**Hand-over note: customer visit, municipal flood service**

They need a tracked diesel-hydraulic pumping robot, driven by radio. Today crews carry pumps into flooded garages and underpasses, near live cables and open manholes. They want to drive the pump in and stand outside.

**Work**
- 1,000 m³/h in total against 10 m of head, still drawing at 0.35 m of water. Water side good for 1.2 bar.
- Silt, leaves and gravel. The waterway behind any screen must pass a 35 mm solid.
- Their discharge hoses have DN200 grooved-pipe couplings (219 mm pipe).
- It must also power hydraulic hand tools with ISO 16028 flat-face couplers.
- Eight hours on one filling at a mean engine load of 25 kW.

**Getting there**
- At most 2.5 m long, 1.7 m wide and 1.8 m high with aerials; 2,000 kg ready to run.
- 30° ramps, 150 mm kerbs, 2 km/h.
- Works standing in 0.55 m of water, and warns the operator if it goes too deep.
- Pulls itself out with 26.7 kN.
- Craned off a truck by two sling legs, up to 20° off upright.

**Control**
- Radio reach 250 m. A lost signal or a pressed stop must halt travel and pumping.
- 24 V electrics, to suit their jump-start leads.

**Business**
- 60 machines a year. Factory cost target €80,000, so tooling has to stay modest.
- We build special vehicles: plate and tube work, welding, machining, coating, wiring and assembly in house. Regular suppliers cover castings, forgings, plastic and rubber mouldings, gears, springs, hydraulics, engines and circuit boards.

**Design reasoning**

**1. Two streams of water**

1,000 m³/h is 0.278 m³/s. In one DN200 pipe of 207 mm bore that runs at 8.3 m/s and throws away 3.5 m of head. Two pipes run at 4.1 m/s and lose 0.9 m. One large axial pump also fails on height: twice the area of a 200 mm inlet needs 283 mm, about 363 mm over its flange, and only 354 mm lies between 200 mm of ground clearance and the deck. So there are two pumps side by side, 284 mm apart.

**2. Pumps that dip**

Pumps fixed at ground clearance have the top of their inlets at 440 mm and draw air at 0.35 m. Fixed lower, they strike kerbs. I hang both on a welded cradle in a belly tunnel and swing it 18° down. The inlet tops then lie at 276 mm and the strainers 36 mm off the floor.

- Water at 1.2 bar pushes the two 219 mm barrels forward with 9.0 kN, 160 mm below the hinge. That swings the pumps up with 1,450 N m.
- A 40 mm cylinder at 50 bar gives 6.3 kN. On its shortest lever, 258 mm, that is 1,620 N m before the cradle's weight helps.
- Its 130 mm stroke sets both ends of the swing. Valves on both ports hold the load.

**3. The motor sits in the waterway**

A shaft from the engine would need joints that follow the swing. A 35 cm³ hydraulic motor inside each barrel needs only hoses. It gives 90 N m at 2,800 rpm, or 26 kW.

- The narrowest ring, between hub and casing, is 38 mm. Blades and guide vanes stand 40 mm apart. The strainer admits 22 mm.
- Silt decides the wearing parts: stainless impeller and wear ring, silicon carbide seal, and an oil room that keeps the seal wet when the pump draws air.
- At 120 pumps a year a die-casting tool doesn't pay. Bowl and barrel are sand cast in aluminium A356 and turned. The twisted blades suit investment casting in stainless 304, with turned tips that run 0.5 mm from the ring.

**4. Tracks that meet a kerb with rubber**

A sprocket at ground level would take every kerb on its gearbox. Raised, with its axis at 419 mm, it lets go of the tread 266 mm up. A 150 mm kerb meets the sloping run below.

- Pull on 30° with 10% rolling loss: 1,713 kg × 9.81 × 0.587 = 9.9 kN. On a pitch radius of 195 mm that is 960 N m for each sprocket.
- The bought drive (18 cm³ motor, 37:1 gearbox, spring brake) is rated at 1,500 N m. 34 rpm gives 2.5 km/h.
- Ten like rollers a side are turned from C45. Nine of the axles stand with 20 mm pilots in reamed holes, so the bolts only clamp; the tenth, the idler's, sits in a sliding fork.
- A jack screw sets the tension. A coil spring yields 25 mm when a stone is drawn in, starting at about 186 N/mm × 30 mm = 5.6 kN.

**5. One engine, three oil circuits**

Two circuits of 98 L/min at 200 bar take 65 kW of oil power, about 71 kW at the crank. An 81 kW diesel covers that. Each feeds one water pump or one tool outlet, so a tool stops the pump on its side. A third circuit of 49 L/min feeds the lift and, through a divider, both tracks. Full pumping with full-load travel would need about 89 kW, so the machine climbs first and pumps afterwards.

Hand tools often take only 20 to 40 L/min, and 98 can overspeed them; many are built for about 140 bar, not 200. So each tool outlet has a flow regulator, set to 20 L/min and adjustable to 40, that sends the rest to the tank, and its own relief valve at 140 bar. At full engine speed two tools at 20 L/min would shed 2 × 78 L/min at 140 bar, or 36 kW of heat, and the cooler takes 25 kW. The controller therefore holds the engine at half speed, 1,300 rpm, while a tool outlet is open: 2 × 49 L/min at 140 bar is 23 kW, even if all of it turns to heat. A water pump on the other side then has only a quarter of its head, so tools and pumping take turns.

**6. Tanks as the backbone**

Separate tanks would fill the space beside the pumps without stiffening anything. I make them part of the hull: 6.35 mm deck and side plates, 3 mm tunnel walls and 7.9 mm floors that serve as skids.

- There is 80 L of room for 70 L of oil and 71 L for 66 L of fuel. Ended behind the bow of the pump hoses, the fuel tank would hold 50 L, over 11 L too little for eight hours. So it runs on beside them, and they bow inboard of it.
- The oil strainer stands well back, where oil still covers it on a climb. A weir keeps fuel round its pickup.
- A 19 mm bed under the deck takes the winch. A doubler with two gussets backs the rope's fairlead.
- Each sling leg carries 1,713 × 9.81 / 2 / cos 20° = 8.9 kN; I design for 9.5 kN. A bought swivel eye rated at 3,200 kg works in any direction. It screws into a boss welded to a 12.7 mm rib that stands on the deck.

**7. A body without press tools**

Moulded or pressed panels need tools that 60 machines a year can't repay. The cost target therefore decides for flat facets in 1.9 mm DC01, laser cut, folded, welded and powder coated. The body stands 4.8 mm off the chassis on slotted shims, and its screws have 3 mm of play each way to take up weld distortion.

**8. A lost signal means stop**

The stop button, the power switch, the radio's stop contact and the controller's watchdog lie in one loop. Opening it cuts the valve coils, the engine's run input and the main contactor. The valves centre and springs close the track brakes. The winch moves the machine too, and draws its current through the main contactor; if only the button and the power switch held that contactor, the winch would run on after a lost signal. Nothing bridges the radio's contact in local mode, or the transmitter's stop would do nothing there. Local work therefore needs the transmitter switched on. Water switches at 650 mm stand at bow and stern, so a nose-down entry also raises the alarm.

**9. Hoses and cables**

- Suction has a 63 mm bore, or 1.3 m/s for 245 L/min. The water pumps' pressure hoses have 19 mm, or 5.8 m/s.
- Hoses to the cradle hang in free bows for the swing.
- Folding fabric ducts join the moving barrels to the fixed outlets.
- Batteries and control units stand on shelves at 750 mm. The valve coils sit lower, so they are potted for immersion.

**Making**

- Plate and sheet: laser, then brake or rolls where needed; threads and fits drilled, tapped or reamed in jigs.
- Frame tube: sawn and drilled.
- Rollers, axles, shafts and bosses: turned.
- Bowls and barrels: sand cast. Impellers: investment cast.
- Bought: engine, radiator, hydraulics, track drives, rubber tracks, winch, seals, bearings, lifting eyes and controls.

**Assembly and service**

1. Weld the chassis with its tanks, test for leaks, then paint.
2. Bolt on each track frame, prise the track on with the idler let in, fit the outer plate and tighten.
3. Build both pumps, bolt them to the cradle, lift it into the tunnel and pin it.
4. Fit the radiator, then the engine with its fan inside the shroud, then the oil pump.
5. Add valves, cooler, winch, hoses and looms.
6. Slide the body on from the front and the tail from the rear; shim and screw. Screw in the lifting eyes.
7. Fit batteries, controls, rear cover and hood.

Four latches free the hood. The strainer faces unscrew for cleaning, and the oil tank has a clean-out hatch.

**Check against the brief**

- 1,000 m³/h at 10 m: to be tested. The water takes 27 kW and the motors give 53 kW. Air is the doubt: even in 0.55 m of water only 274 mm cover the inlets, far less than the vortex rule below asks for at full flow.
- Drawing at 0.35 m: missed at full flow, to be tested below it. The inlets are covered by 74 mm, but at 4.4 m/s the usual vortex rule asks for over 1.5 m to keep air out. In shallow water the operator slows the engine by radio, through the controller; that also costs head. A cure for full flow is still to be worked out: a pump trial must show how fast the inlets may draw, and whether a cover over them keeps the air out. The model has no such cure.
- 35 mm solids behind the screen: met, 38 mm.
- Silt, leaves and gravel: not shown. The strainer's openings total only about 1.5 times the inlet's area, so leaves may choke it. A trial with leaves and grit must show whether it has to grow.
- 1.2 bar: ducts rated at 4 bar; castings to be tested.
- DN200 and ISO 16028 connections, 24 V: met. Tool flow: met by rating, 20 to 40 L/min at up to 140 bar; the oil's heat with two tools is to be tested.
- Eight hours at 25 kW: not shown yet, to be tested. At a third of its power a diesel yields about 3.3 kWh per litre, so 200 kWh take about 61 L. Of the 66 L in the tank the pickup leaves 3 L on level ground; the other 63 L give 208 kWh, a margin of only 4% on an estimated yield. The engine maker's consumption at 25 kW must settle it; below 3.2 kWh per litre the tank has to grow. With both pumps at full power, 71 kW, and 4 kWh per litre they last about 3.5 hours.
- Size: met, 2.22 × 1.50 × 1.58 m.
- Mass: 1,595 kg dry and 118 kg of fluids make 1,713 kg. Plate work may add about 100 kg, still under 2,000 kg; to be weighed.
- 30° ramp: met for torque, 960 N m of the rated 1,500; grip to be tested. The engine maker must confirm the oil supply at that tilt; the fuel pickup is open, see below.
- 150 mm kerb: met on geometry, with 200 mm under the hull.
- 2 km/h: met, 2.5 km/h.
- 0.55 m of water with a warning: alarm at 650 mm; sealing to be tested.
- 26.7 kN pull: met only on the winch's first rope layer. With the rope wound in, 900 N m on a radius of 52 mm gives 17 kN, so the rope must be run out for a hard pull. Where the anchor is too near for that, the pull is missed: a snatch block has to double the line, and the model has none.
- Lifting: met for the eyes; the ribs are to be proof-loaded. The machine hangs about 11° tail down, which puts some 1.6 kN across each 12.7 mm rib; their strength under it must be worked out first. Legs under about 1.9 m stand more than 20° off upright, so short slings need a spreader.
- Radio 250 m: receiver rated at 300 m; to be tested in concrete garages.
- Stop on a lost signal: provided for tracks, pumps and winch, under radio control and in local mode, to be tested.
- €80,000: not costed; bought parts and shop hours are still to be priced. Folded panels, sand castings, laser-cut sprockets and bought drives serve it.

One more point is open: standing nose up on 20°, the engine needs an estimated 21 L in the tank to keep its pickup wet; nose down on 20° it needs about 10 L. On a 30° ramp these grow to about 29 L and 15 L. The tank needs a pickup near each end and a changeover valve; the model has a single pickup.

I hold the release of the model that follows until a pump has been tested for air at 0.35 and 0.55 m.

design.py (build123d, millimetres) builds the pieces and their assembly, and ends with product, the parts list, where each made piece names the folder of its shop programs. Its other words: bodies: what moves as one, the first standing still; joins: how the copies of a body hold; joints: a tree, each at 0 in the pose drawn; stops: copies that meet at the end of a range; loops: pins that close a linkage; couples: gears, screws, belts and cables; rolls: how it runs on the floor; springs: their two ends; cables: drawn only; order: each copy with the way it comes from, and how far; show: about six seconds of the product at work; comes_out: pulls right out; along: threaded on before the wire is fixed; slings: cloth or cord fast to two bodies; yearly: how many are made in a year; spec: the ratings, loads, sizes and flows of such a product; drives: what moves each axis; tools: tool points with their payload. Part 1 of 6:

FILE: design.py
"""Tracked diesel-hydraulic flood drainage robot. x runs across (the control plate is on -x, the robot's right), the nose points to -y."""
import functools
import math

from build123d import *


# ---------------------------------------------------------------- stock
SKIN, SHEET, RIB, PLATE, HEAVY, LUG, SLAB = 1.9, 3.04, 4.76, 6.35, 7.94, 9.53, 19.05
SEAM_GAP, CORNER_GAP, BEND_RELIEF = 0.01, 0.2, 0.8  # so far stand back: an edge at a seam, a flange at its neighbour, the end of a bend
CLEAR = {3: 3.4, 4: 4.5, 5: 5.5, 6: 6.6, 8: 9, 10: 11, 12: 13.5, 16: 17.5, 20: 22}
CLINCH_HOLE, RIVET_HOLE, NUT_HOLE = 6.4, 9, 10  # for an M5 clinch nut, an M6 rivet nut and an M8 weld nut
HEAVY_WASHER = {6: (6.4, 17, 3), 8: (8.4, 21, 4), 12: (13, 30, 6)}  # DIN 7349: bore, outside, thickness
PITCH = {3: 0.5, 4: 0.7, 5: 0.8, 6: 1, 8: 1.25, 10: 1.5, 12: 1.75, 16: 2, 18: 1.5, 20: 2.5, 22: 1.5, 24: 3, 27: 2, 30: 2, 48: 2}

# ---------------------------------------------------------------- body; all facets are given on the middle of the sheet
NOSE_Y, NOSE_X, SWEEP = -1110, 365, 40  # the front face, its half width, and the angle at which the corners sweep back
HULL_X, SHOULDER_X, LEDGE_X, FLANGE_X = 455, 710, 615, 530
LEDGE_Z, BAND_Z, GRILLE_TOP, GRILLE_BOTTOM, CREASE_Z, BEAK_Z, CHIN_Z = 1055, 1011, 969, 776, 675, 473, 200
LEDGE_Y, LEDGE_CORNER_X, BEAK_Y, CHIN_Y = -985, 322, -1049, -792
SHOULDER_TOP, SHOULDER_BOTTOM, CHEEK_TOP, HULL_TOP, SKIRT_Z = 985, 785, 740, 668, 565  # the shoulders clear the tracks by 30 at the full take-up
SHOULDER_FRONT, SHOULDER_END, SKIRT_END, TAIL_Y = -690, 725, 990, 1067.5
BAND_X, PEAK_TOP, PEAK_BOTTOM = 628, 960, 882
GRILLE_X, GRILLE_KNEE, GRILLE_FOOT_X, GRILLE_DEPTH = 611, 901, 391, 35
GRILLE_HOLE, GRILLE_PITCH, GRILLE_ROWS, GRILLE_ROW_Z = (10.5, 27, 5), (17.7, 24), 7, 942
RIB_Z, RIB_WIDTH = (939, 906, 873, 839, 806), 27
RECESS_TOP, RECESS_X, RECESS_DEPTH = 606, (192, 246, 240), 30
CHIN_SLOT, CHIN_PITCH, CHIN_COLUMNS = (94, 11), (112, 29), ((390, 3), (405, 4), (390, 4), (345, 4))  # from the middle out: top slot, count
ARCH_AT, ARCH_R = (-775, 440), 168
CHEVRON, CHEVRON_PITCH, CHEVRON_GROUPS = (38, 68, 812, 946), 100, ((-155, 5), (640, 6))  # width, point, bottom, top; rear edge, count
NOTCH_Y, NOTCH_LENGTH, NOTCH_X, NOTCH_Z = -55, 112, 604, 955
BODY_SCREW_X, BODY_SCREWS, COVER_SCREWS, TAIL_SCREW_Y = 548, (-560, -300, 100), (300, 650), 745
SKIRT_SCREWS, SKIRT_SCREW_Z = (830, 950), 597
FIT_GAP, FIT_PLAY, SHIM = RIB, 3, (30, 9)  # the body stands so far off the chassis, on slotted shims; its screws have so much play each way; a shim's side and slot
WIDE = {d: d + 2 * FIT_PLAY for d in (6, 8)}
EXHAUST_X, EXHAUST_UP, EXHAUST_HOLE = 110, 110, 84
TAIL_TAPER, TAIL_HATCH, TAIL_SCREWS = 0.8, (410, 715), ((-380, -130, 130, 380), 735)

# ---------------------------------------------------------------- hood and rear cover
HOOD_Z, SOFFIT_Z, BROW_Z, TOP_Z, ROOF_Z = 1056.4, 1179, 1238, 1313, 1405
HOOD_X, BROW_X, TOP_X, HOOD_END = 611, 541, 430, 220
FACE_Y, FACE_X, LAMP_CORNER = -980, 243, (517, -724)
BROW_SWEEP, BROW_LOW, BROW_MID, BROW_HIGH = 35.5, (264, -982), (244, -1042), (313, -932)
BROW_END, WING_Y, WING_FOOT = 370, (475, 580), 560
CROWN_FOOT, CROWN_TOP = (316, -776), (228, -622)
HONEY_CELL, HONEY_PITCH, HONEY_Z = (46, 20), (43, 29.5), 1081
POCKET_X, POCKET_BACK_X, POCKET_Z = (284, 493), 326, (1099, 1153)
LAMP_X, LAMP_Z, LAMP_SIZE, LAMP_STUD = 408, 1126, (140, 36, 13), 50
VENT, VENT_PITCH, VENT_Y, VENT_COUNT = (36, 56, 1088, 1206), 72, -160, 6
PANEL_Y, PANEL_Z, PANEL_SIZE = 118, 1145, (495, 166)
SCREEN_AT, SCREEN_SIZE, GLASS_SIZE = -118, (236, 150), (204, 102)  # along the plate, toward the nose
SCREEN_BODY, SCREEN_STUDS = (190, 128, 38), [(u, v) for u in (-105, 105) for v in (-45, 45)]
STOP_AT, KNOBS_AT, SWITCH_HOLE = (88, 30), ((48, -34), (128, -34)), 22.5
PANEL_SCREWS = [(u, v) for u in (14, 232) for v in (-70, 70)]
LATCH_Y, LATCH_Z, LATCH_SIZE, LATCH_DEPTH = (-648, 500), 1080, (62, 30), 12
INSERT_Y, INSERT_SIZE, LOUVRE_SIZE, LOUVRE_HEIGHT = -195, (316, 610), (260, 480), 24
INSERT_SCREWS = [(x, y) for x in (-146, 146) for y in (-285, 0, 285)] + [(0, -285)]
INSERT_HOLES, LOUVRE_SLOT = [(x, y) for x in (-20, 20) for y in (-275, -253)], (8, 16, 10)  # width, pitch, how far it runs down the sides
DOME_Y, DOME_D, DOME_HEIGHT = -350, 160, 18
COVER_Z, COVER_Y, COVER_X, COVER_FOOT, COVER_FLANGE = 1422, (224, 690), 385, (531, 1056.95), 562
COVER_TAIL, COVER_END = (305, 890, 1380), 960
AERIAL_AT, AERIAL_LENGTH = (185, 245), 160

# ---------------------------------------------------------------- chassis, tanks and frame
SIDE_X, FLOOR_Z, DECK_Z, COAMING_Z, CHASSIS_Y, STERN_Z = HULL_X - SKIN / 2 - FIT_GAP, 200, 560, 628, (-1000, 1060), 750
TUNNEL_X, OIL_START, FUEL_START = 295, -550, -370  # both tanks end on the stern plate: 80 L of room for 70 L of oil, 71 L for 66 L of fuel
SKID_LEDGE, BULKHEAD_GAP = 6, (-330, 270, 340, 40)  # a tank's floor reaches so far past its wall; the opening for ram and hoses: right, left, bottom, corner radius
TANK_PORT_X, FILTER_Y, SUCTION_Y, PICKUP_Y, LEVEL_Y, PORT_SCREW = 345, -505, -130, 200, 330, 52  # the strainer stands well back, where the oil covers it on a climb
SUCTION_PORT_UP = 90  # the strainer's outlet, over its flange
PORT_FLANGE, SOCKET, SOCKET_HOLE = (128, 68), (18, 30, 18), 16.5  # outside, bore; M18 x 1.5, outside, length
SIGHT_AT, DRAIN_AT, LEAK_AT = (880, 500), (372, 224), (-500, 510)  # the motors' case drains enter the oil tank at LEAK_AT
BAFFLE_Z, BAFFLE_END = 332, 680  # the returning oil runs aft over the baffle and forward under it, 2 m from filter to strainer
FUEL_BAFFLE_Y, WEIR, WEIR_NOTCH = 230, (240, 20, 20), 6  # just behind the pickup; its weir's height, the legs beside it and their corner radius; the notch at the floor
HATCH_AT, HATCH_SIZE, HATCH_RIM, HATCH_FRAME, HATCH_GASKET = (367, 710), (138, 220), 21, 12.7, (2, 1.7)  # the gasket: free, squeezed
HATCH_SCREWS = [(k * (HATCH_SIZE[0] - HATCH_RIM) / 2, row * (HATCH_SIZE[1] - HATCH_RIM) / 2) for k in (-1, 0, 1) for row in (-1, 0, 1) if k or row]
FILLER_AT, FILLER_WINDOW = (400, 880), (895, 86, 100)  # the necks rise from the deck and end in the tail panel; its windows: middle, width, height
NECK_D, NECK_WALL, NECK_LEGS, NECK_BEND, NECK_THREAD = 48, 4, (165, 175), (60, 100), 18  # the bend: angle, radius
TUBE, TUBE_WALL, POST_X, POST_Y, RAIL_Y = 40, 3, 420, (-660, 550), (-680, 765)
RAIL_TOP = LEDGE_Z - SKIN / 2 - FIT_GAP
BUMPER_SIZE, BUMPER_Z = (1020, 40, 60), 595
SHELF_X, SHELF_Z, SHELF_SIZE, SHELF_HOLES = 500, 750, (182, 578.6, 22), (-185, -15, 65, 185, 220, 274)
EYE_X, EYE_BOSS, EYE_THREAD = 654, (55, 50), 24
EYE_RING, EYE_FOOT = (90, 48, 45.5), (48, 18)  # a swivel eye bolt to EN 1677-1: its ring outside, inside and its middle over the seat; its foot across and high
EYE_SHANK, EYE_NECK, EYE_HEAD = 36, (28, 12), (33, 11, 14)  # its captive screw: the neck that seats on the boss, across and high; the head across, high and its socket
EYE_PLAY = 0.1  # between the ring and its tightened screw
EYE_SEAT, EYE_HOLE = NOTCH_Z - 20, 82  # the eye is sunk so far through the floor of its pocket, and turns in the hole
RIB_X, RIB_T, TIE_Z, TIE_HEIGHT, TIE_BOLTS = 385, 12.7, 1265, 40, (405, 440)  # the tie bar joins both lifting ribs over the engine
STRAP_SCREW, TUBE_SCREW_X, RADIATOR_LUG_X, BED_Y, BED_X = 185, 215, 280, 760, 260
COUPLERS, COUPLER_Z, FAIRLEAD_Z, FAIRLEAD_SCREW, ROPE_WINDOW = (-350, -290, 290, 350), 672, 682, 85, (130, 34, 12)
DOUBLER, GUSSET_X, GUSSET_FOOT = (260, 160), 120, 76  # behind the fairlead
WADING_Z, WADING_X, BOW_SWITCH_AT = 650, 200, (-385, -970)
RADIATOR_TOP, BAFFLE_SEAL = 1240, (600, 15, 10, 7)  # the foam strip on the radiator: length, width, free and squeezed height
LIP_Y, EXHAUST_NOTCH = (498, 579), (-140, 80, 1320)  # the top baffle's lip, whose rear edge is its wall; the notch for the exhaust pipe: middle, width, top
UNDER_LIP = RADIATOR_TOP + BAFFLE_SEAL[3]
AIR_BAFFLE = [(300, DECK_Z), (436, DECK_Z), (436, 674), (695, 793), (695, 975), (655, 1004), (522, 1004), (522, 1052), (445, UNDER_LIP - 2), (300, UNDER_LIP - 2)]
HOSE_WINDOW = (356, 710, 76, 240, 20)

# ---------------------------------------------------------------- tracks
TRACK_X, TRACK_WIDTH, TRACK_PITCH, TRACK_LINKS = 605, 230, 72, 63  # rubber track 230 x 72 x 63
CARCASS, CORD, TREAD = 22, 8, 20  # the cords lie CORD outside the running face
TRACK_HOLE, HORN = (26, 40), (15, 31, 26)  # across, along; from, to, height
SPROCKET_AT, SPROCKET_TEETH, TOOTH = (-730, 419), 17, (30, 13, 21)  # root, tip, height
SPROCKET_R = SPROCKET_TEETH * TRACK_PITCH / (2 * math.pi) - CORD
ROLLER_D, ROLLER_WIDTH, ROLLER_WAIST, ROLLER_GAP, ROLLER_BORE = 130, 136, 72, 68, 45
BOTTOM_Y, BOTTOM_PITCH, BOTTOM_COUNT, TOP_Y, IDLER_AT = -614, 267.5, 7, (-260, 180), (571, 513)
ROLLER_R = ROLLER_D / 2 - 1  # a roller sinks 1 into the rubber
AXLE_Z = TREAD + CARCASS + ROLLER_R
PLATE_GAP, AXLE_SHOULDER, AXLE_TAP = 160, 31, (12, 27, 34)  # thread, its depth, the drill's depth
PILOT_D, PILOT_PLAY, PILOT_SHORT = 20, 0.1, 0.5  # axles, stay and seat bar stand in reamed holes of the plates, and end so far below their outer faces
ROLLER_BEARING, ROLLER_SEAL = (25, 52, 15), (35, 62, 10)  # NJ 205 and a cassette seal: bore, outside, width
SEAT_PRESS, SEAL_NIP = 0.02, 0.2  # an N7 bore is so much under its bearing; a seal's rubber is drawn so much into bore and shaft
BEARING_X, ROLLER_FLOAT = 41, 0.2  # from a roller's middle to its bearings; the inner rings stand so much further out
PLATE_REAR = [(410, 548), (428, 292), (720, 292), (755, 218), (935, 200), (1022, 158), (1050, 116), (1034, 88), (-658, 88)]
PLATE_NOSE, PLATE_HEAD = [(-688, 125), (-684, 200), (-528, 303), (-552, 520), (-497, 564)], [(-862, 308), (-895, 410), (-868, 522), (-770, 575)]
PLATE_WINDOW = (-105, 314, 590, 212, 85)
RINGS_AT, RING_REACH, RING_SWIVEL = ((-485, 160), (655, 195)), 750, 35
BOSSES_AT, BOSS_D, BOSS_TAP = [(y, z) for y in (-480, -40) for z in (250, 480)] + [(330, 480), (480, 245), (680, 245)], 50, (16, 36, 44)
HEAD_BOSSES = [(-841, 496), (-830, 328)]  # they carry the track plate in front of its drive
# The idler's fork slides at 45 degrees; places on it are (down the slide from the idler, across it to the rear).
SLIDE_ANGLE, TAKE_UP, LET_OUT, RECOIL = 45, 50, 40, 25  # they make the track's loop 36 longer, 25 shorter and 16 shorter
JACK, JACK_AT, JACK_BAR, SEAT_BAR, STAY_D, STAY_AT = (20, 400), 88, (50, 25), 40, 30, (240, -66)
RECOIL_SPRING, SPRING_CAP = (16, 98, 6.5, 225, 195), (8, 64, 10)  # wire, outside, coils, free, fitted: 5.6 kN, over the 5.2 of the rated track pull, rising to 10; a cap's rim, its spigot across and high
STOP_TUBE = (48, 4, RECOIL_SPRING[4] - 2 * SPRING_CAP[2] - RECOIL)  # outside, wall, length
THIN_NUT, WASHER = 10, {16: (17, 30, 3)}
FORK_ARM = [(-10, 30), (205, 83), (496, 42), (496, -42), (325, -105), (168, -105), (168, -50), (60, -80), (-12, -50), (-33, -13)]
FORK_PLAY, AXLE_NIP = 0.5, 0.3  # each side of the idler's fork; an axle ends so far short of its sleeve, so that its bolt clamps the bearings
FORK_GAP = PLATE_GAP - 2 * (LUG + FORK_PLAY)
DRIVE_PILOT, DRIVE_CIRCLE, HUB_D, HUB_CIRCLE, HUB_FLANGE, DRIVE_BOLTS = 160, 190, 190, 222, 250, 8

# ---------------------------------------------------------------- water pumps but for the strainers; lengths run from the inlet flange
PUMP_X, PUMP_Y, PUMP_Z = 142, -310, 340
INLET_D, TIP_GAP, BOWL_BORE, CAST_WALL, BOWL_LENGTH, BOWL_FLARE = 200, 0.5, 224, 7, 310, (105, 280)
LINER_D, LINER_LENGTH, LINER_LEDGE, LINER_PRESS = 209, 102, 2, 0.08  # the wear ring round the impeller
INLET_FLANGE, INLET_CIRCLE, JOINT_FLANGE, JOINT_CIRCLE, FLANGE_T, PUMP_SCREWS = 260, 245, 280, 258, 12, 6
REGISTER, REGISTER_DEPTH, GASKET, GASKET_GAP = 232, 5, 1, 0.85
VANES, VANE_T, VANE_FILLET, VANE_Z, VANE_START = 5, 7, 3, (133, 270), 18  # 40 lie between the blades and the vanes, for solids of 35
VANE_ANGLE, VANE_R, VANE_TAIL = 56, 78, 4  # at this radius the water leaves the impeller so far off the axis; a vane's thickness at its tail
HUB_NOSE, HUB_BACK, HUB_CONE, HUB_CORES = 90, 148, (100, 275), (35, 42, 54)  # the cores: ahead of the oil room, behind it, round the bearings
OIL_ROOM, OIL_VANES, OIL_BOSS, OIL_PLUG = (64, 143, 170), (1, 4), (22, 124), (12, 1.5, 10, 14)  # the vanes that carry its plugs; across, reach; thread, pitch, length, depth
FEED_RIB = (10, 116, 122)  # its crest, between flanks at 45 degrees; its reach at the inlet flange and at the oil boss
SEAL_D, SEAL_SEAT, WEB_D = 45, (130, 137.5), 39  # EN 12756 K, size 30: 42.5 long, d7 45, d6 39
SEAL_ROOM = (64, 128)  # across, floor: it is cored, so that the hub's nose is no thicker than the wall that feeds it
LIP_SEAL, LIP_Z, PUMP_BEARING, BEARING_Z, BEARING_LEDGE = (30, 52, 7), 173, (30, 62, 16), (190, 206), 56  # 7206 B, back to back: their load lines cross the axis 54 apart
MOTOR_PILOT, MOTOR_CIRCLE, MOTOR_FLANGE, MOTOR_SHAFT = (100, 9), 125, (118, 14), 25  # ISO 3019-2, size 100
MOTOR_D, MOTOR_LENGTH, MOTOR_PORTS, PORT_FACE = 104, 205, (70, 126, 182), 56  # pressure, return, case drain; their flat's height over the axis
PORT_THREAD, PORT_RING, PORT_RECESS = (27, 18.5), (23.6, 2.9), (28.6, 3.4)  # ISO 6149: stud, its O-ring, the port's mouth
O_RING, O_RING_SEAT = 2, (105.2, 1.6)  # on the motor's pilot: cord; diameter and depth of its recess
IMPELLER_Z, IMPELLER_BORE, BLADES, BLADE_WRAP, BLADE_T, BLADE_Z = (30, 95), 22, 3, 100, 16, (39, 93)  # wrap and thickness in degrees
IMPELLER_BOSS, IMPELLER_WEB, IMPELLER_RIM = 44, 11, (9, 7)  # the hub's even walls: its boss across, its web, its rim at the foot and at the edge
SHAFT_Z, SHAFT_COLLAR, SHAFT_NUT, JOURNAL, COUPLING_D, COUPLING_Z = (4, 265), (36, 183), (30, 1.5, 45, 9), 30.01, 40, (233, 298)  # nut: thread, pitch, outside, width; a k5 journal
FRONT_KEY, REAR_KEY = (6, 6, 40, 62, 3.5), (8, 7, 25, 249, 4)  # DIN 6885 A: width, height, length, middle, depth in the shaft
BARREL_LENGTH, BARREL_TAPER, PAD = 360, (222, 285), (88, 126, 184)  # pad: width, top, length
STAND_D, STAND_BORE, STAND_HEX, STAND_NOSE, STAND_HOLE = 31.8, 16, (32, 79, 91), (30, 107), 38  # hexagon: flats, from, to; the nose has the 24 degree cone of ISO 8434-1, 20S
PORT_SEAL, PAD_POCKET, PAD_SCREW_X = (52, 5), (58, 4), 36.5  # width and thickness, width and depth: the seal floats 3 each way with the stand pipes
PIPE_D, PIPE_WALL, PIPE_Y, PIPE_GROOVE = 219, 6, (775, 1110), (214.4, 19, 12)  # DN200 pipe with a grooved end: root, from the end, width
OUTLET_X, OUTLET_Z = 150, 385  # two heavy couplings fit side by side, and the pipes clear a step of 250
OUTLET_FLANGE, OUTLET_CIRCLE, DUCT_Y, DUCT_CUFF, DUCT_WALL = 280, 254, (295, 840), 75, 3
BEAD, BAND_SEAT = (14, 2.5, 3), 26  # the bead at a spigot's tip: length, height, run of its flank; the seat behind it, into which the band draws the hose
ELBOW_Z, ELBOW_D, ELBOW_REACH, ELBOW_TURNS = 25, 32, 24, (0, 50, -45)  # the hoses leave the stand pipes fanned out
STRAINER_D, STRAINER_LENGTH, STRAINER_RINGS, STRAINER_RIB = 232, 110, ((18, 40, 6), (52, 74, 12), (86, 106, 12)), 14
BAND_SLOT, BAND_ROWS, BAND_PITCH = (20, 22, 24), 3, 30  # round, along, how many in a row: no opening passes more than 22
FACE_SCREWS, FACE_CIRCLE, RIM_EAR = 4, 210, 16

# ---------------------------------------------------------------- pump lift
LIFT_AT, RAM_STROKE, ARM_X, RAM_BASE, RAM_EYE = (230, 500), 130, 240, (-650, 500), (-340, 405)
PIN_D, PIN_PLAY, PIN_HEAD, BUSH_D, FORK, EYE_R = 16, 0.25, (24, 4), 22, 21, 27  # the play takes up what a welding jig leaves
CLIP = (12, 23, 1.3)  # DIN 6799: groove, outside, thickness
RAM_BORE, RAM_ROD, RAM_D, KEEL = 40, 22, 50, 300
YOKE_RIB, YOKE_RIB_Z, YOKE_RIB_ARCH = (70, 15), (205, 430), 30  # its depth, and that of its ends; its foot and its knee; the arch beside the inner pump screws' heads

# ---------------------------------------------------------------- power pack and controls
CRANK_Z, FLYWHEEL_Y, MOUNT_X, MOUNT_Y, MOUNT_SIZE = 810, -420, 262, (-360, 90), (70, 50)
HOUSING, ADAPTER_T, OIL_PUMP_FLANGE, OIL_PORT_UP, OIL_INLET_Y = (362, 381, 404), 16, (127, 181), 25, -505  # SAE 4: pilot, bolt circle, outside; SAE C: pilot, bolts
FLYWHEEL_D, FLYWHEEL_CIRCLE, FLYWHEEL_BOLTS, FLYWHEEL_DEPTH = 314.3, 295.3, 8, 53.8  # SAE J620, size 10
ENGINE_FAN, SHROUD = (795, 150, 430), (460, 8)  # from the housing, over the crank, across; bore, and how far it reaches past the fan's middle: two thirds of the blades run in it
RADIATOR_Y, RADIATOR_FEET, COOLER_Y, COOLER_FEET = 465, [(x, -75) for x in (-250, 250)], -952, [(x, 0) for x in (-300, 300)]
FAN_D, FAN_UP = 305, 250  # the cooler's fan stays above the wading depth
SUMP_PORT, DRAIN_SLOT, OIL_DRAIN_Z = (670, -208), (315, 26, 90), 505  # on the engine: aft, down; the deck's slot for the drain hose: middle, width, length; its valve on the stern plate
VALVE_AT, VALVE_FEET, VALVE_PITCH = (-260, -667), [(x, y) for x in (-35, 35) for y in (-232, 232)], 40
VALVES = ("outlet", "right inlet", "right pump", "right tool", "left inlet", "left pump", "left tool", "travel inlet", "ram", "left track", "right track")  # from the rear
VALVE_PORT_X, VALVE_PORT_Z, VALVE_ELBOW_Z, VALVE_WINDOW = 26, (-18, 98), -34, (-39, 88, 356, 12)  # the bank shuts the window that its lower ports reach through
WINCH_AT, WINCH_FEET, ROPE_R, ROPE_OUT = (900, 650), [(x, y) for x in (-83, 83) for y in (-90, 90)], 48, 12000
BATTERY, STRAP_HALF, STRAP_PAD = (175, 330, 215), 167, (5, 4)  # the case at its largest; the pad: free, squeezed
BOX, BOX_WALL, BOX_GLANDS, GLAND_Z = (170, 320, 95), 3, [(k - 3.5) * 34 for k in range(8)], 55
BOARD, BOARD_HOLES, BOARD_Z = (120, 260, 1.6), [(x, y) for x in (-54, 54) for y in (-124, 0, 124)], 13
GLAND_THREAD = (20, 1.5)  # EN 60423
TERMINAL_X = 34  # the row of terminals on the board
LID_SCREWS = [(x, y) for x in (-77, 77) for y in (-152, 152)]


# ================================================================ facets of the folded shells
def tan(degrees):
    return math.tan(math.radians(degrees))


def between(v, a, b):
    """The value at v on the straight line through the pairs a and b."""
    return a[1] + (v - a[0]) * (b[1] - a[1]) / (b[0] - a[0])


def flip(points):
    return [(-x, y, z) for x, y, z in points]


def both(points):
    """A facet that spans the middle, from its left half."""
    return flip(points[:1]) + list(points) + flip(points[:0:-1])


def other(facets):
    return [flip(facet) for facet in facets]


def corner(x, z, depth=0):
    """A point on the swept corner of the nose, or so deep behind it."""
    return (x - depth * math.sin(math.radians(SWEEP)), NOSE_Y + (x - NOSE_X) * tan(SWEEP) + depth * math.cos(math.radians(SWEEP)), z)


def mitre(z, depth):
    return (NOSE_X - depth * tan(SWEEP / 2), NOSE_Y + depth, z)


def on(facet, point):
    """The point of a facet's plane that has the two coordinates given; the third is None."""
    a, b, c = (Vector(p) for p in facet[:3])
    normal, k = tuple((b - a).cross(c - a)), point.index(None)
    value = tuple(a)[k] - sum(normal[i] * (point[i] - tuple(a)[i]) for i in range(3) if i != k) / normal[k]
    return tuple(value if v is None else v for v in point)


def beak_y(z):
    return between(z, (CREASE_Z, NOSE_Y), (BEAK_Z, BEAK_Y))


def chin_y(z):
    return between(z, (BEAK_Z, BEAK_Y), (CHIN_Z, CHIN_Y))


def flank(y, z):
    """A point on the sloping side of the hood."""
    return (between(z, (HOOD_Z, HOOD_X), (BROW_Z, BROW_X)), y, z)


def cover_side(y, z, out=0):
    return (between(z, (COVER_Z, COVER_X), COVER_FOOT[::-1]) + out, y, z)


def brow(start, x, z):
    return (x, start[1] + (x - start[0]) * tan(BROW_SWEEP), z)


def lamp_face(x, z, depth=0):
    """A point on the facet round a lamp, or so far behind it along y."""
    return (x, between(x, (FACE_X, FACE_Y), LAMP_CORNER) + depth, z)


# nose
ledge_front = (LEDGE_CORNER_X, LEDGE_Y, LEDGE_Z)
ledge_corner = (LEDGE_X, LEDGE_Y + (LEDGE_X - LEDGE_CORNER_X) * tan(SWEEP), LEDGE_Z)
ledge_inner = (FLANGE_X, ledge_corner[1] + 55, LEDGE_Z)
band_front, band_corner = corner(NOSE_X, BAND_Z), corner(BAND_X, BAND_Z)
peak_top, peak_bottom = corner(SHOULDER_X, PEAK_TOP), corner(SHOULDER_X, PEAK_BOTTOM)
shoulder_top = on([ledge_corner, band_corner, peak_top], (SHOULDER_X, None, SHOULDER_TOP))
shoulder_bottom = (SHOULDER_X, SHOULDER_FRONT, SHOULDER_BOTTOM)
cheek_top = corner(HULL_X, CHEEK_TOP)
cheek_knee = on([peak_bottom, shoulder_bottom, cheek_top], (HULL_X, None, HULL_TOP))
beak = corner(NOSE_X + (BEAK_Y - NOSE_Y) / tan(SWEEP), BEAK_Z)
jaw = corner(HULL_X, between(cheek_top[1], (BEAK_Y, BEAK_Z), (CHIN_Y, CHIN_Z)))
chin_foot = (HULL_X, CHIN_Y, CHIN_Z)
recess_z = BEAK_Z - RECESS_DEPTH / (chin_y(BEAK_Z - 1) - beak_y(BEAK_Z - 1))
recess_top, recess_crease = (RECESS_X[0], beak_y(RECESS_TOP), RECESS_TOP), (RECESS_X[1], BEAK_Y, BEAK_Z)
recess_foot = (RECESS_X[2], chin_y(recess_z), recess_z)
recess_back = on([recess_top, recess_crease, recess_foot], (None, beak_y(RECESS_TOP - 14) + RECESS_DEPTH, RECESS_TOP - 14))
REVEAL = GRILLE_DEPTH - SKIN / 2 - SEAM_GAP
nose_slope = [ledge_front, ledge_corner, band_corner, band_front]
NOSE_TOP = [both([ledge_front, ledge_corner, ledge_inner, (480, ledge_inner[1], LEDGE_Z), (220, LEDGE_Y + 50, LEDGE_Z)]),
            both([ledge_front, band_front]), nose_slope, flip(nose_slope)]
NOSE_BAND = [both([corner(NOSE_X, GRILLE_TOP), corner(GRILLE_X, GRILLE_TOP), corner(GRILLE_X, GRILLE_TOP, REVEAL), mitre(GRILLE_TOP, REVEAL)]),
             both([corner(NOSE_X, GRILLE_TOP), band_front])]
NOSE_FRONT = [both([corner(NOSE_X, GRILLE_BOTTOM), corner(NOSE_X, CREASE_Z)]),
              [corner(NOSE_X, CREASE_Z), beak, recess_crease, recess_top, *flip([recess_top, recess_crease, beak, corner(NOSE_X, CREASE_Z)])],
              both([corner(NOSE_X, GRILLE_BOTTOM), corner(GRILLE_FOOT_X, GRILLE_BOTTOM), corner(GRILLE_FOOT_X, GRILLE_BOTTOM, REVEAL), mitre(GRILLE_BOTTOM, REVEAL)])]
CHIN = [both([chin_foot, jaw, beak, recess_crease, recess_foot]), both([chin_foot, (HULL_X, CHIN_Y + 40, CHIN_Z)])]
recess_wall = [recess_back, recess_foot, recess_crease, recess_top]
RECESS = [both([recess_foot, recess_back]), both([recess_back, recess_top]), recess_wall, flip(recess_wall)]
CORNER_PLATE = [[band_front, band_corner, peak_top, peak_bottom, cheek_top, jaw, beak, corner(NOSE_X, CREASE_Z), corner(NOSE_X, GRILLE_BOTTOM),
                 corner(GRILLE_FOOT_X, GRILLE_BOTTOM), corner(GRILLE_X, GRILLE_KNEE), corner(GRILLE_X, GRILLE_TOP), corner(NOSE_X, GRILLE_TOP)]]
KITE = [[ledge_corner, band_corner, peak_top, shoulder_top]]
UNDERCUT = [[peak_bottom, shoulder_bottom, cheek_knee, cheek_top]]
CHEEK = [[cheek_knee, (HULL_X, SKIRT_END, HULL_TOP), (HULL_X, SKIRT_END, SKIRT_Z), (HULL_X, ARCH_AT[0], SKIRT_Z), (HULL_X, ARCH_AT[0], 300),
          (HULL_X, CHIN_Y + 40, 250), (HULL_X, CHIN_Y + 40, CHIN_Z), chin_foot, jaw, cheek_top]]
SURROUND = [[corner(GRILLE_X, GRILLE_KNEE, GRILLE_DEPTH - REVEAL), corner(GRILLE_X, GRILLE_KNEE, REVEAL), corner(x, z, REVEAL), corner(x, z, GRILLE_DEPTH - REVEAL)]
            for x, z in ((GRILLE_FOOT_X, GRILLE_BOTTOM), (GRILLE_X, GRILLE_TOP))]
grille_wing = [mitre(GRILLE_BOTTOM - 8, GRILLE_DEPTH), mitre(GRILLE_TOP + 8, GRILLE_DEPTH), corner(GRILLE_X + 6, GRILLE_TOP + 8, GRILLE_DEPTH),
               corner(GRILLE_X + 6, GRILLE_KNEE - 6, GRILLE_DEPTH), corner(GRILLE_FOOT_X + 4, GRILLE_BOTTOM - 8, GRILLE_DEPTH)]
GRILLE = [both(grille_wing[:2]), grille_wing, flip(grille_wing)]
SHOULDER = [[shoulder_top, (SHOULDER_X, SHOULDER_END, SHOULDER_TOP), (SHOULDER_X, SHOULDER_END, SHOULDER_BOTTOM), shoulder_bottom, peak_bottom, peak_top],
            [shoulder_top, (SHOULDER_X, SHOULDER_END, SHOULDER_TOP), (LEDGE_X, SHOULDER_END, LEDGE_Z), ledge_corner],
            [ledge_corner, (LEDGE_X, SHOULDER_END, LEDGE_Z), (FLANGE_X, SHOULDER_END, LEDGE_Z), ledge_inner],
            [shoulder_bottom, (SHOULDER_X, SHOULDER_END, SHOULDER_BOTTOM), (HULL_X, TAIL_Y - 2, HULL_TOP), cheek_knee]]
notch_ends = [NOTCH_Y + k * (NOTCH_LENGTH - SKIN) / 2 for k in (-1, 1)]
notch_lip, notch_rim = SHOULDER_X + SKIN / 2, LEDGE_Z + 0.8
NOTCH = [[(NOTCH_X, y, NOTCH_Z) for y in notch_ends] + [(notch_lip, y, NOTCH_Z) for y in notch_ends[::-1]],
         [(NOTCH_X, y, NOTCH_Z) for y in notch_ends] + [(NOTCH_X, y, notch_rim) for y in notch_ends[::-1]],
         *[[(NOTCH_X, y, NOTCH_Z), (notch_lip, y, NOTCH_Z), (notch_lip, y, SHOULDER_TOP), (LEDGE_X, y, notch_rim), (NOTCH_X, y, notch_rim)] for y in notch_ends]]
left_side = CORNER_PLATE + KITE + UNDERCUT + CHEEK + SHOULDER + SURROUND
BODY = NOSE_TOP + NOSE_BAND + NOSE_FRONT + CHIN + RECESS + left_side + other(left_side)

# tail
tail_start = SHOULDER_END + 1.5
tail_low = [(HULL_X, TAIL_Y, SHOULDER_TOP), (SHOULDER_X, tail_start, SHOULDER_TOP)]
tail_high = [(LEDGE_X - TAIL_TAPER * (SHOULDER_X - HULL_X), tail_start + TAIL_TAPER * (TAIL_Y - tail_start), LEDGE_Z), (LEDGE_X, tail_start, LEDGE_Z)]
tail_wing = [(HULL_X, TAIL_Y, HULL_TOP), *tail_low, (SHOULDER_X, tail_start, SHOULDER_BOTTOM)]
TAIL_PANEL = [both([tail_low[0], (HULL_X, TAIL_Y, HULL_TOP), (TAIL_HATCH[0], TAIL_Y, HULL_TOP), (TAIL_HATCH[0], TAIL_Y, TAIL_HATCH[1])]), tail_wing, flip(tail_wing)]
TAIL_TOP = [both([*tail_high, (490, tail_start, LEDGE_Z), (385, COVER_END - 20, LEDGE_Z)]), both([tail_high[0], tail_low[0]]),
            tail_high + tail_low[::-1], flip(tail_high + tail_low[::-1])]
TAIL = TAIL_PANEL + TAIL_TOP

# hood
band_top = SOFFIT_Z - SKIN / 2 - SEAM_GAP
brow_low = [(*BROW_LOW, SOFFIT_Z), brow(BROW_LOW, flank(0, SOFFIT_Z)[0], SOFFIT_Z)]
brow_mid = [(*BROW_MID, BROW_Z), brow(BROW_MID, BROW_X, BROW_Z)]
brow_high = [(*BROW_HIGH, TOP_Z), brow(BROW_HIGH, TOP_X, TOP_Z)]
lamp_facet = [(FACE_X, FACE_Y, HOOD_Z), (FACE_X, FACE_Y, band_top), (*LAMP_CORNER, band_top), (*LAMP_CORNER, HOOD_Z)]
lamp_cheek = [(*LAMP_CORNER, HOOD_Z), (*LAMP_CORNER, band_top), flank(LAMP_CORNER[1], band_top), flank(LAMP_CORNER[1], HOOD_Z)]
HOOD_BAND = [both(lamp_facet[:2]), lamp_facet, flip(lamp_facet), lamp_cheek, flip(lamp_cheek)]
SOFFIT = [both([*brow_low, flank(LAMP_CORNER[1] + 15, SOFFIT_Z), (490, LAMP_CORNER[1] + 15, SOFFIT_Z), (225, FACE_Y + 25, SOFFIT_Z)])]
BROW_FRONT = [both([brow_mid[0], brow_high[0]]), both([brow_mid[0], brow_low[0]])]
BROW_CORNER = [brow_mid + brow_high[::-1], brow_mid + brow_low[::-1]]
HOOD_SIDE = [[brow_mid[1], flank(BROW_END, BROW_Z), flank(WING_Y[0], SOFFIT_Z), flank(WING_Y[1], SOFFIT_Z), flank(WING_FOOT, HOOD_Z),
              flank(LAMP_CORNER[1], HOOD_Z), flank(LAMP_CORNER[1], SOFFIT_Z), brow_low[1]],
             [brow_mid[1], flank(BROW_END, BROW_Z), (TOP_X, HOOD_END, TOP_Z), brow_high[1]]]
return_steps = [(BROW_END, BROW_Z), (WING_Y[0], SOFFIT_Z), (WING_Y[1], SOFFIT_Z), (between(HOOD_Z + 8, (SOFFIT_Z, WING_Y[1]), (HOOD_Z, WING_FOOT)), HOOD_Z + 8)]
HOOD_RETURN = [[flank(*a), cover_side(*a, 4), cover_side(*b, 4), flank(*b)] for a, b in zip(return_steps, return_steps[1:])]
HOOD_RETURN.append([flank(BROW_END, BROW_Z), cover_side(BROW_END, BROW_Z, 4), (TOP_X, HOOD_END, TOP_Z)])
crown_foot, crown_top = ([(x, y, z), (x, HOOD_END, z)] for (x, y), z in ((CROWN_FOOT, TOP_Z), (CROWN_TOP, ROOF_Z)))
HOOD_TOP = [both([*brow_high, (TOP_X, HOOD_END, TOP_Z), *crown_foot[::-1]])]
CROWN = [both(crown_top), both([crown_top[0], crown_foot[0]]), crown_top + crown_foot[::-1], flip(crown_top + crown_foot[::-1])]
pocket_plan = [lamp_face(POCKET_X[1], 0, 2.6)[:2], (POCKET_BACK_X, lamp_face(POCKET_X[1], 0, 2.6)[1]), lamp_face(POCKET_X[0], 0, 2.6)[:2]]
pocket_slant = math.hypot(1, (LAMP_CORNER[1] - FACE_Y) / (LAMP_CORNER[0] - FACE_X))
POCKET_WALL = [[(*pocket_plan[1], POCKET_Z[0]), (*pocket_plan[1], POCKET_Z[1]), (*end, POCKET_Z[1]), (*end, POCKET_Z[0])] for end in pocket_plan[::2]]
POCKET_FLOOR, POCKET_ROOF = ([[(*p, z) for p in pocket_plan] + [lamp_face(x, z, SKIN / 2 * pocket_slant + SEAM_GAP) for x in (POCKET_X[0] + 6, POCKET_X[1] - 6)]] for z in POCKET_Z)
left_hood = BROW_CORNER + HOOD_SIDE + HOOD_RETURN + POCKET_WALL + POCKET_FLOOR + POCKET_ROOF
HOOD = HOOD_BAND + SOFFIT + BROW_FRONT + HOOD_TOP + CROWN + left_hood + other(left_hood)
insert_z = ROOF_Z + SKIN / 2
louvre_foot, louvre_top = ([(LOUVRE_SIZE[0] / 2 - inset, INSERT_Y + k * (LOUVRE_SIZE[1] / 2 - inset), z) for k in (-1, 1)]
                           for inset, z in ((0, insert_z + SKIN + 0.3), (7, insert_z + LOUVRE_HEIGHT)))
LOUVRE = [both(louvre_top), *[both([a, b]) for a, b in zip(louvre_top, louvre_foot)], louvre_top + louvre_foot[::-1], flip(louvre_top + louvre_foot[::-1])]

# rear cover
cover_top, cover_foot = ([cover_side(y, z) for y in COVER_Y] for z in (COVER_Z, COVER_FOOT[1]))
cover_flange = cover_foot + [(COVER_FLANGE, y, COVER_FOOT[1]) for y in COVER_Y[::-1]]
cover_heel = on([cover_top[1], cover_foot[1], COVER_TAIL], (None, COVER_END, COVER_FOOT[1]))
COVER = [both(cover_top), cover_top + cover_foot[::-1], flip(cover_top + cover_foot[::-1]), cover_flange, flip(cover_flange)]
COVER_FRONT = [both([cover_top[0], cover_side(COVER_Y[0], TOP_Z - 20)])]
COVER_BACK = [both([COVER_TAIL, cover_heel]), both([COVER_TAIL, cover_top[1]])]
COVER_CORNER = [[cover_top[1], COVER_TAIL, cover_heel, cover_foot[1]]]
REAR_COVER = COVER + COVER_FRONT + COVER_BACK + COVER_CORNER + other(COVER_CORNER)
cover_inside = SKIN / 2 * math.hypot(1, (COVER_FOOT[0] - COVER_X) / (COVER_Z - COVER_FOOT[1])) + SEAM_GAP
baffle_roof, lip_z = COVER_Z - SKIN / 2 - SEAM_GAP, UNDER_LIP + SKIN / 2
baffle_knee = cover_side(LIP_Y[1], lip_z, -cover_inside - 1)
TOP_BAFFLE = [both([baffle_knee, cover_side(LIP_Y[1], lip_z + 12, -cover_inside), cover_side(LIP_Y[1], baffle_roof - 5, -cover_inside), (COVER_X - 5, LIP_Y[1], baffle_roof)]),
              both([baffle_knee, (baffle_knee[0], LIP_Y[0], lip_z)])]


# ================================================================ sheet-metal tools
def plane_of(facet):
    """A facet's plane: the origin in the middle of its first edge, x along that edge."""
    points = [Vector(p) for p in facet]
    normal = sum(((a - points[0]).cross(b - points[0]) for a, b in zip(points[1:], points[2:])), Vector())
    return Plane((points[0] + points[1]) / 2, x_dir=points[1] - points[0], z_dir=normal)


def seat(facets):
    """Where a folded piece sits in the robot."""
    return plane_of(facets[0]).location


def twin(facets):
    """Where the same piece sits on the robot's right: turned over if it is flat, else turned end for end."""
    plane = plane_of(flip(facets[0]))
    return Plane(plane.origin, x_dir=plane.x_dir * (1 if len(facets) == 1 else -1), z_dir=plane.z_dir * (1 if len(facets) == 1 else -1)).location


@functools.cache
def rims(facet):
    """Each edge of a facet: its start, its direction, its length, and the way into the facet."""
    points, normal = [Vector(p) for p in facet], plane_of(facet).z_dir
    return [(a, (b - a).normalized(), (b - a).length, normal.cross((b - a).normalized())) for a, b in zip(points, points[1:] + points[:1])]


def meeting(rim, facet):
    """The edge of the facet that lies along this one, or None."""
    start, way, length, _ = rim
    for k, (a, along, size, _) in enumerate(rims(tuple(facet))):
        if abs(along.dot(way)) > 0.99999 and (a - start).cross(way).length < 0.02:
            ends = sorted(((a - start).dot(way), (a + along * size - start).dot(way)))
            if min(ends[1], length) - max(ends[0], 0) > 3:
                return k
    return None

def folded(facets, shell=(), cuts=None, thickness=SKIN, window=None):
    """A sheet folded through facets, about the first one's plane. Each further facet hangs by a bend (inside radius = thickness) on an earlier one.
    Edges that meet another facet of the shell stand back to an open corner seam. cuts: for a facet's number, outlines and (centre, diameter) holes."""
    home, radius = plane_of(facets[0]), 1.5 * thickness
    edges = [rims(tuple(facet)) for facet in facets]
    hinges = [next((i, a, j, b) for i in range(j) for b, rim in enumerate(edges[j]) if (a := meeting(rim, facets[i])) is not None) for j in range(1, len(facets))]
    bent = {key for i, a, j, b in hinges for key in ((i, a), (j, b))}
    outlines = []
    for i, facet in enumerate(facets):
        backs = []
        for a, rim in enumerate(edges[i]):
            beside = [rims(tuple(f))[k][3] for f in (*facets, *shell) if f != facet and (k := meeting(rim, f)) is not None]
            half = min((rim[3].get_angle(v) / 2 for v in beside), default=None)
            gap = CORNER_GAP if any(f != facet and meeting(rim, f) is not None for f in facets) else SEAM_GAP
            backs.append(0 if half is None else radius / tan(half) if (i, a) in bent else thickness / 2 / tan(half) + gap)
        points = []
        for a, (start, way, _, inward) in enumerate(edges[i]):
            before = edges[i][a - 1][3]
            points.append(start + inward * backs[a] + way * ((backs[a - 1] - backs[a] * inward.dot(before)) / way.dot(before)))
        outlines.append(points)
    with BuildPart() as piece:
        for i, facet in enumerate(facets):
            plane = plane_of(facet)
            flat = lambda p: tuple(plane.to_local_coords(Vector(p)))[:2]
            with BuildSketch(Plane(home.location.inverse() * plane.location)):
                Polygon(*map(flat, outlines[i]), align=None)
            extrude(amount=thickness / 2, both=True)
        for i, a, j, b in hinges:
            (start, way, _, u), v = edges[i][a], edges[j][b][3]
            spans = [sorted((p[n % len(p)] - start).dot(way) for n in (k, k + 1)) for p, k in ((outlines[i], a), (outlines[j], b))]
            low, high = max(s[0] for s in spans) + BEND_RELIEF, min(s[1] for s in spans) - BEND_RELIEF
            half = u.get_angle(v) / 2
            centre, root = start + (u + v).normalized() * (radius / math.sin(math.radians(half))), start + u * (radius / tan(half))
            out = (root - centre).normalized()
            section = Face(Wire.make_polygon([home.to_local_coords(root + way * s + out * (k * thickness / 2)) for s, k in ((low, -1), (high, -1), (high, 1), (low, 1))]))
            pivot = home.to_local_coords(centre)
            revolve(section, Axis(pivot, home.to_local_coords(centre + u.cross(out)) - pivot), 180 - 2 * half)
        if window:
            add(home.location.inverse() * window, mode=Mode.SUBTRACT)
        openings = []
        for i, group in (cuts or {}).items():
            normal = plane_of(facets[i]).z_dir
            under = lambda p: home.to_local_coords(Vector(p) - normal * thickness)
            through = under(normal * 2 * thickness) - under((0, 0, 0))
            for cut in group:
                rim = Wire.make_circle(cut[1] / 2, Plane(under(cut[0]), z_dir=through)) if isinstance(cut, tuple) else Wire.make_polygon([under(p) for p in cut])
                openings.append(Solid.extrude(Face(rim), through))
        if openings:
            add(openings, mode=Mode.SUBTRACT, clean=False)
    return piece.part


def seen(facet, view, outline):
    """An outline drawn in the "front" (x, z), "side" (y, z) or "top" (x, y) view, laid on a facet."""
    return [on(facet, {"front": (u, None, v), "side": (None, u, v), "top": (u, v, None)}[view]) for u, v in outline]


def hole(facet, view, at, d):
    return (seen(facet, view, [at])[0], d)


def oblong(u, v, width, height):
    return [(u + a * width / 2, v + b * height / 2) for a, b in ((-1, -1), (1, -1), (1, 1), (-1, 1))]


def chevron(y, width, point, bottom, top):
    middle = (bottom + top) / 2
    return [(y, top), (y - width, top), (y - width - point, middle), (y - width, bottom), (y, bottom), (y - point, middle)]


def upright_cell(u, v, width, height, tip):
    return [(u + a * width / 2, v + b * (height / 2 - tip * abs(a))) for a, b in ((0, -1), (1, -1), (1, 1), (0, 1), (-1, 1), (-1, -1))]


def opposite(cuts):
    return {i: [(flip([c[0]])[0], c[1]) if isinstance(c, tuple) else flip(c) for c in group] for i, group in cuts.items()}


def plate(outline, thickness, holes=(), radius=0, windows=()):
    """A flat plate on z = 0. holes: (x, y, diameter); windows: (x, y, width, height, corner radius)."""
    with BuildPart() as piece:
        with BuildSketch() as blank:
            Polygon(*outline, align=None)
            if radius:
                fillet(blank.vertices(), radius)
            for x, y, width, height, corner_radius in windows:
                with Locations((x, y)):
                    RectangleRounded(width, height, corner_radius, mode=Mode.SUBTRACT)
            for x, y, d in holes:
                with Locations((x, y)):
                    Circle(d / 2, mode=Mode.SUBTRACT)
        extrude(amount=thickness, dir=(0, 0, 1))
    return piece.part


def place(origin, z_dir=(0, 0, 1), x_dir=None):
    return Plane(origin, x_dir=x_dir or ((0, 1, 0) if abs(Vector(z_dir).normalized().X) > 0.5 else (1, 0, 0)), z_dir=z_dir).location


# ================================================================ body
def make_nose_top():
    return folded(NOSE_TOP, BODY)


def make_nose_band():
    return folded(NOSE_BAND, BODY)


def make_nose_front():
    return folded(NOSE_FRONT, BODY)


def make_chin():
    slots = [seen(CHIN[0], "front", oblong(k * CHIN_PITCH[0], CHIN_COLUMNS[abs(k)][0] - row * CHIN_PITCH[1], *CHIN_SLOT))
             for k in range(-3, 4) for row in range(CHIN_COLUMNS[abs(k)][1])]
    return folded(CHIN, BODY, {0: slots})


def make_recess():
    return folded(RECESS, BODY)


def make_corner_plate():
    return folded(CORNER_PLATE, BODY)


def make_kite():
    return folded(KITE, BODY)


def make_undercut():
    return folded(UNDERCUT, BODY)


def make_cheek():
    """The side of the nose, arched round the track drive, and the skirt behind it."""
    sweep = [(ARCH_AT[0], ARCH_AT[1] + ARCH_R), (ARCH_AT[0] + 400, SKIRT_Z - 1), (ARCH_AT[0], SKIRT_Z - 1)]
    return folded(CHEEK, BODY, {0: [hole(CHEEK[0], "side", ARCH_AT, 2 * ARCH_R), seen(CHEEK[0], "side", sweep),
                                    *[hole(CHEEK[0], "side", (y, SKIRT_SCREW_Z), WIDE[8]) for y in SKIRT_SCREWS]]})


def make_surround():
    return folded(SURROUND, BODY)


def grille_edge(z):
    """How far out the grille's opening reaches at a height."""
    return min(GRILLE_X, between(z, (GRILLE_BOTTOM, GRILLE_FOOT_X), (GRILLE_KNEE, GRILLE_X)))


def make_grille():
    cuts, lean = {0: [], 1: []}, math.cos(math.radians(SWEEP))
    for row in range(GRILLE_ROWS):
        z, count = GRILLE_ROW_Z - row * GRILLE_PITCH[1], 38 + row % 2
        cuts[0] += [seen(GRILLE[0], "front", upright_cell((k - (count - 1) / 2) * GRILLE_PITCH[0], z, *GRILLE_HOLE)) for k in range(count)]
        for k in range(17):
            along = (k + 1 - row % 2 / 2) * GRILLE_PITCH[0]
            if NOSE_X + (along + GRILLE_HOLE[0]) * lean < grille_edge(z - GRILLE_HOLE[1] / 2):
                cuts[1].append([corner(NOSE_X + (u + 12) * lean, v, GRILLE_DEPTH) for u, v in upright_cell(along - 2, z, *GRILLE_HOLE)])
    return folded(GRILLE, cuts=cuts | {2: opposite(cuts)[1]})


def grille_rib(z):
    """A bar that runs round the grille at the height z and ends at the surround."""
    end = grille_edge(z - RIB / 2) - (0.9 if z > GRILLE_KNEE else 2.2)
    half = [mitre(z, REVEAL - RIB_WIDTH), corner(end, z, REVEAL - RIB_WIDTH), corner(end, z, REVEAL), mitre(z, REVEAL)]
    return plate([(x, y - NOSE_Y) for x, y, _ in both(half)], RIB)


def make_long_rib():
    return grille_rib(RIB_Z[0])


def make_third_rib():
    return grille_rib(RIB_Z[2])


def make_fourth_rib():
    return grille_rib(RIB_Z[3])


def make_fifth_rib():
    return grille_rib(RIB_Z[4])


def shoulder(side):
    vents = [seen(SHOULDER[0], "side", chevron(y - k * CHEVRON_PITCH, *CHEVRON)) for y, count in CHEVRON_GROUPS for k in range(count)]
    cuts = {0: vents, 2: [hole(SHOULDER[2], "top", (BODY_SCREW_X, y), WIDE[6]) for y in BODY_SCREWS + COVER_SCREWS]}
    notch = Pos(side * LEDGE_X, NOTCH_Y, NOTCH_Z - SKIN / 2 - SEAM_GAP + 100) * Box(240, NOTCH_LENGTH + 2 * SEAM_GAP, 200)
    return folded(SHOULDER if side > 0 else other(SHOULDER), BODY, cuts if side > 0 else opposite(cuts), window=notch)


def make_left_shoulder():
    return shoulder(1)


def make_right_shoulder():
    return shoulder(-1)


def make_eye_pocket():
    """The pocket in a shoulder where the lifting eye lies; the eye passes its floor and seats on the frame."""
    return folded(NOTCH, cuts={0: [hole(NOTCH[0], "top", (EYE_X, NOTCH_Y), EYE_HOLE)]})


def keeper_facets(y):
    """The leg that a latch screws into, and its foot on the shoulder; it is tacked with the hood in place."""
    inside, foot = (LATCH_DEPTH + SHEET / 2 - SKIN / 2) * math.hypot(1, (HOOD_X - BROW_X) / (BROW_Z - HOOD_Z)), LEDGE_Z + (SKIN + SHEET) / 2
    heel, tip = ([(flank(y, z)[0] - inside, y + k * 25, z) for k in (-1, 1)] for z in (foot, LATCH_Z + 14))
    return [heel + tip[::-1], heel + [(COVER_FLANGE + 5, y + k * 25, foot) for k in (1, -1)]]


def on_flank(side, y, z, out=0):
    """A place on the hood's outside: z points out, y up the slope."""
    normal = Vector(side * (BROW_Z - HOOD_Z), 0, HOOD_X - BROW_X).normalized()
    return Plane(Vector(side * flank(y, z)[0], y, z) + normal * (SKIN / 2 + out), x_dir=(0, side, 0), z_dir=normal).location


def make_keeper():
    return folded(keeper_facets(0), cuts={0: [(tuple(on_flank(1, 0, LATCH_Z, -LATCH_DEPTH - SHEET / 2).position), RIVET_HOLE)]}, thickness=SHEET)


def make_tail_panel():
    slots = [seen(TAIL_PANEL[0], "front", oblong(k * CHIN_PITCH[0], 790 + row * CHIN_PITCH[1], *CHIN_SLOT)) for k in range(-2, 3) for row in range(6)]
    slots += [seen(TAIL_PANEL[0], "front", oblong(k * FILLER_AT[0], *FILLER_WINDOW)) for k in (-1, 1)]
    screws = [hole(TAIL_PANEL[0], "front", (x, TAIL_SCREWS[1]), WIDE[8]) for x in TAIL_SCREWS[0]]
    way = (Vector(tail_low[0]) - Vector(tail_low[1])).normalized()
    mesh = [[tuple(Vector(SHOULDER_X, tail_start, v) + way * u) for u, v in upright_cell(70 + (k + row % 2 / 2) * GRILLE_PITCH[0], 940 - row * GRILLE_PITCH[1], *GRILLE_HOLE)]
            for row in range(GRILLE_ROWS) for k in range(16)]
    return folded(TAIL_PANEL, TAIL, {0: slots + screws, 1: mesh, 2: other(mesh)})


def make_tail_top():
    return folded(TAIL_TOP, TAIL, {0: [hole(TAIL_TOP[0], "top", (k * BODY_SCREW_X, TAIL_SCREW_Y), WIDE[6]) for k in (-1, 1)]})


def make_body_shim():
    """It is pushed in round its screw once the body is lined up; it is cut in several gauges, of which the middle one is drawn"""
    side, slot = SHIM
    with BuildPart() as piece:
        with BuildSketch():
            RectangleRounded(side, side, 3)
            with Locations((side / 2, 0)):
                SlotCenterToCenter(side, slot, mode=Mode.SUBTRACT)
        extrude(amount=FIT_GAP)
    return piece.part
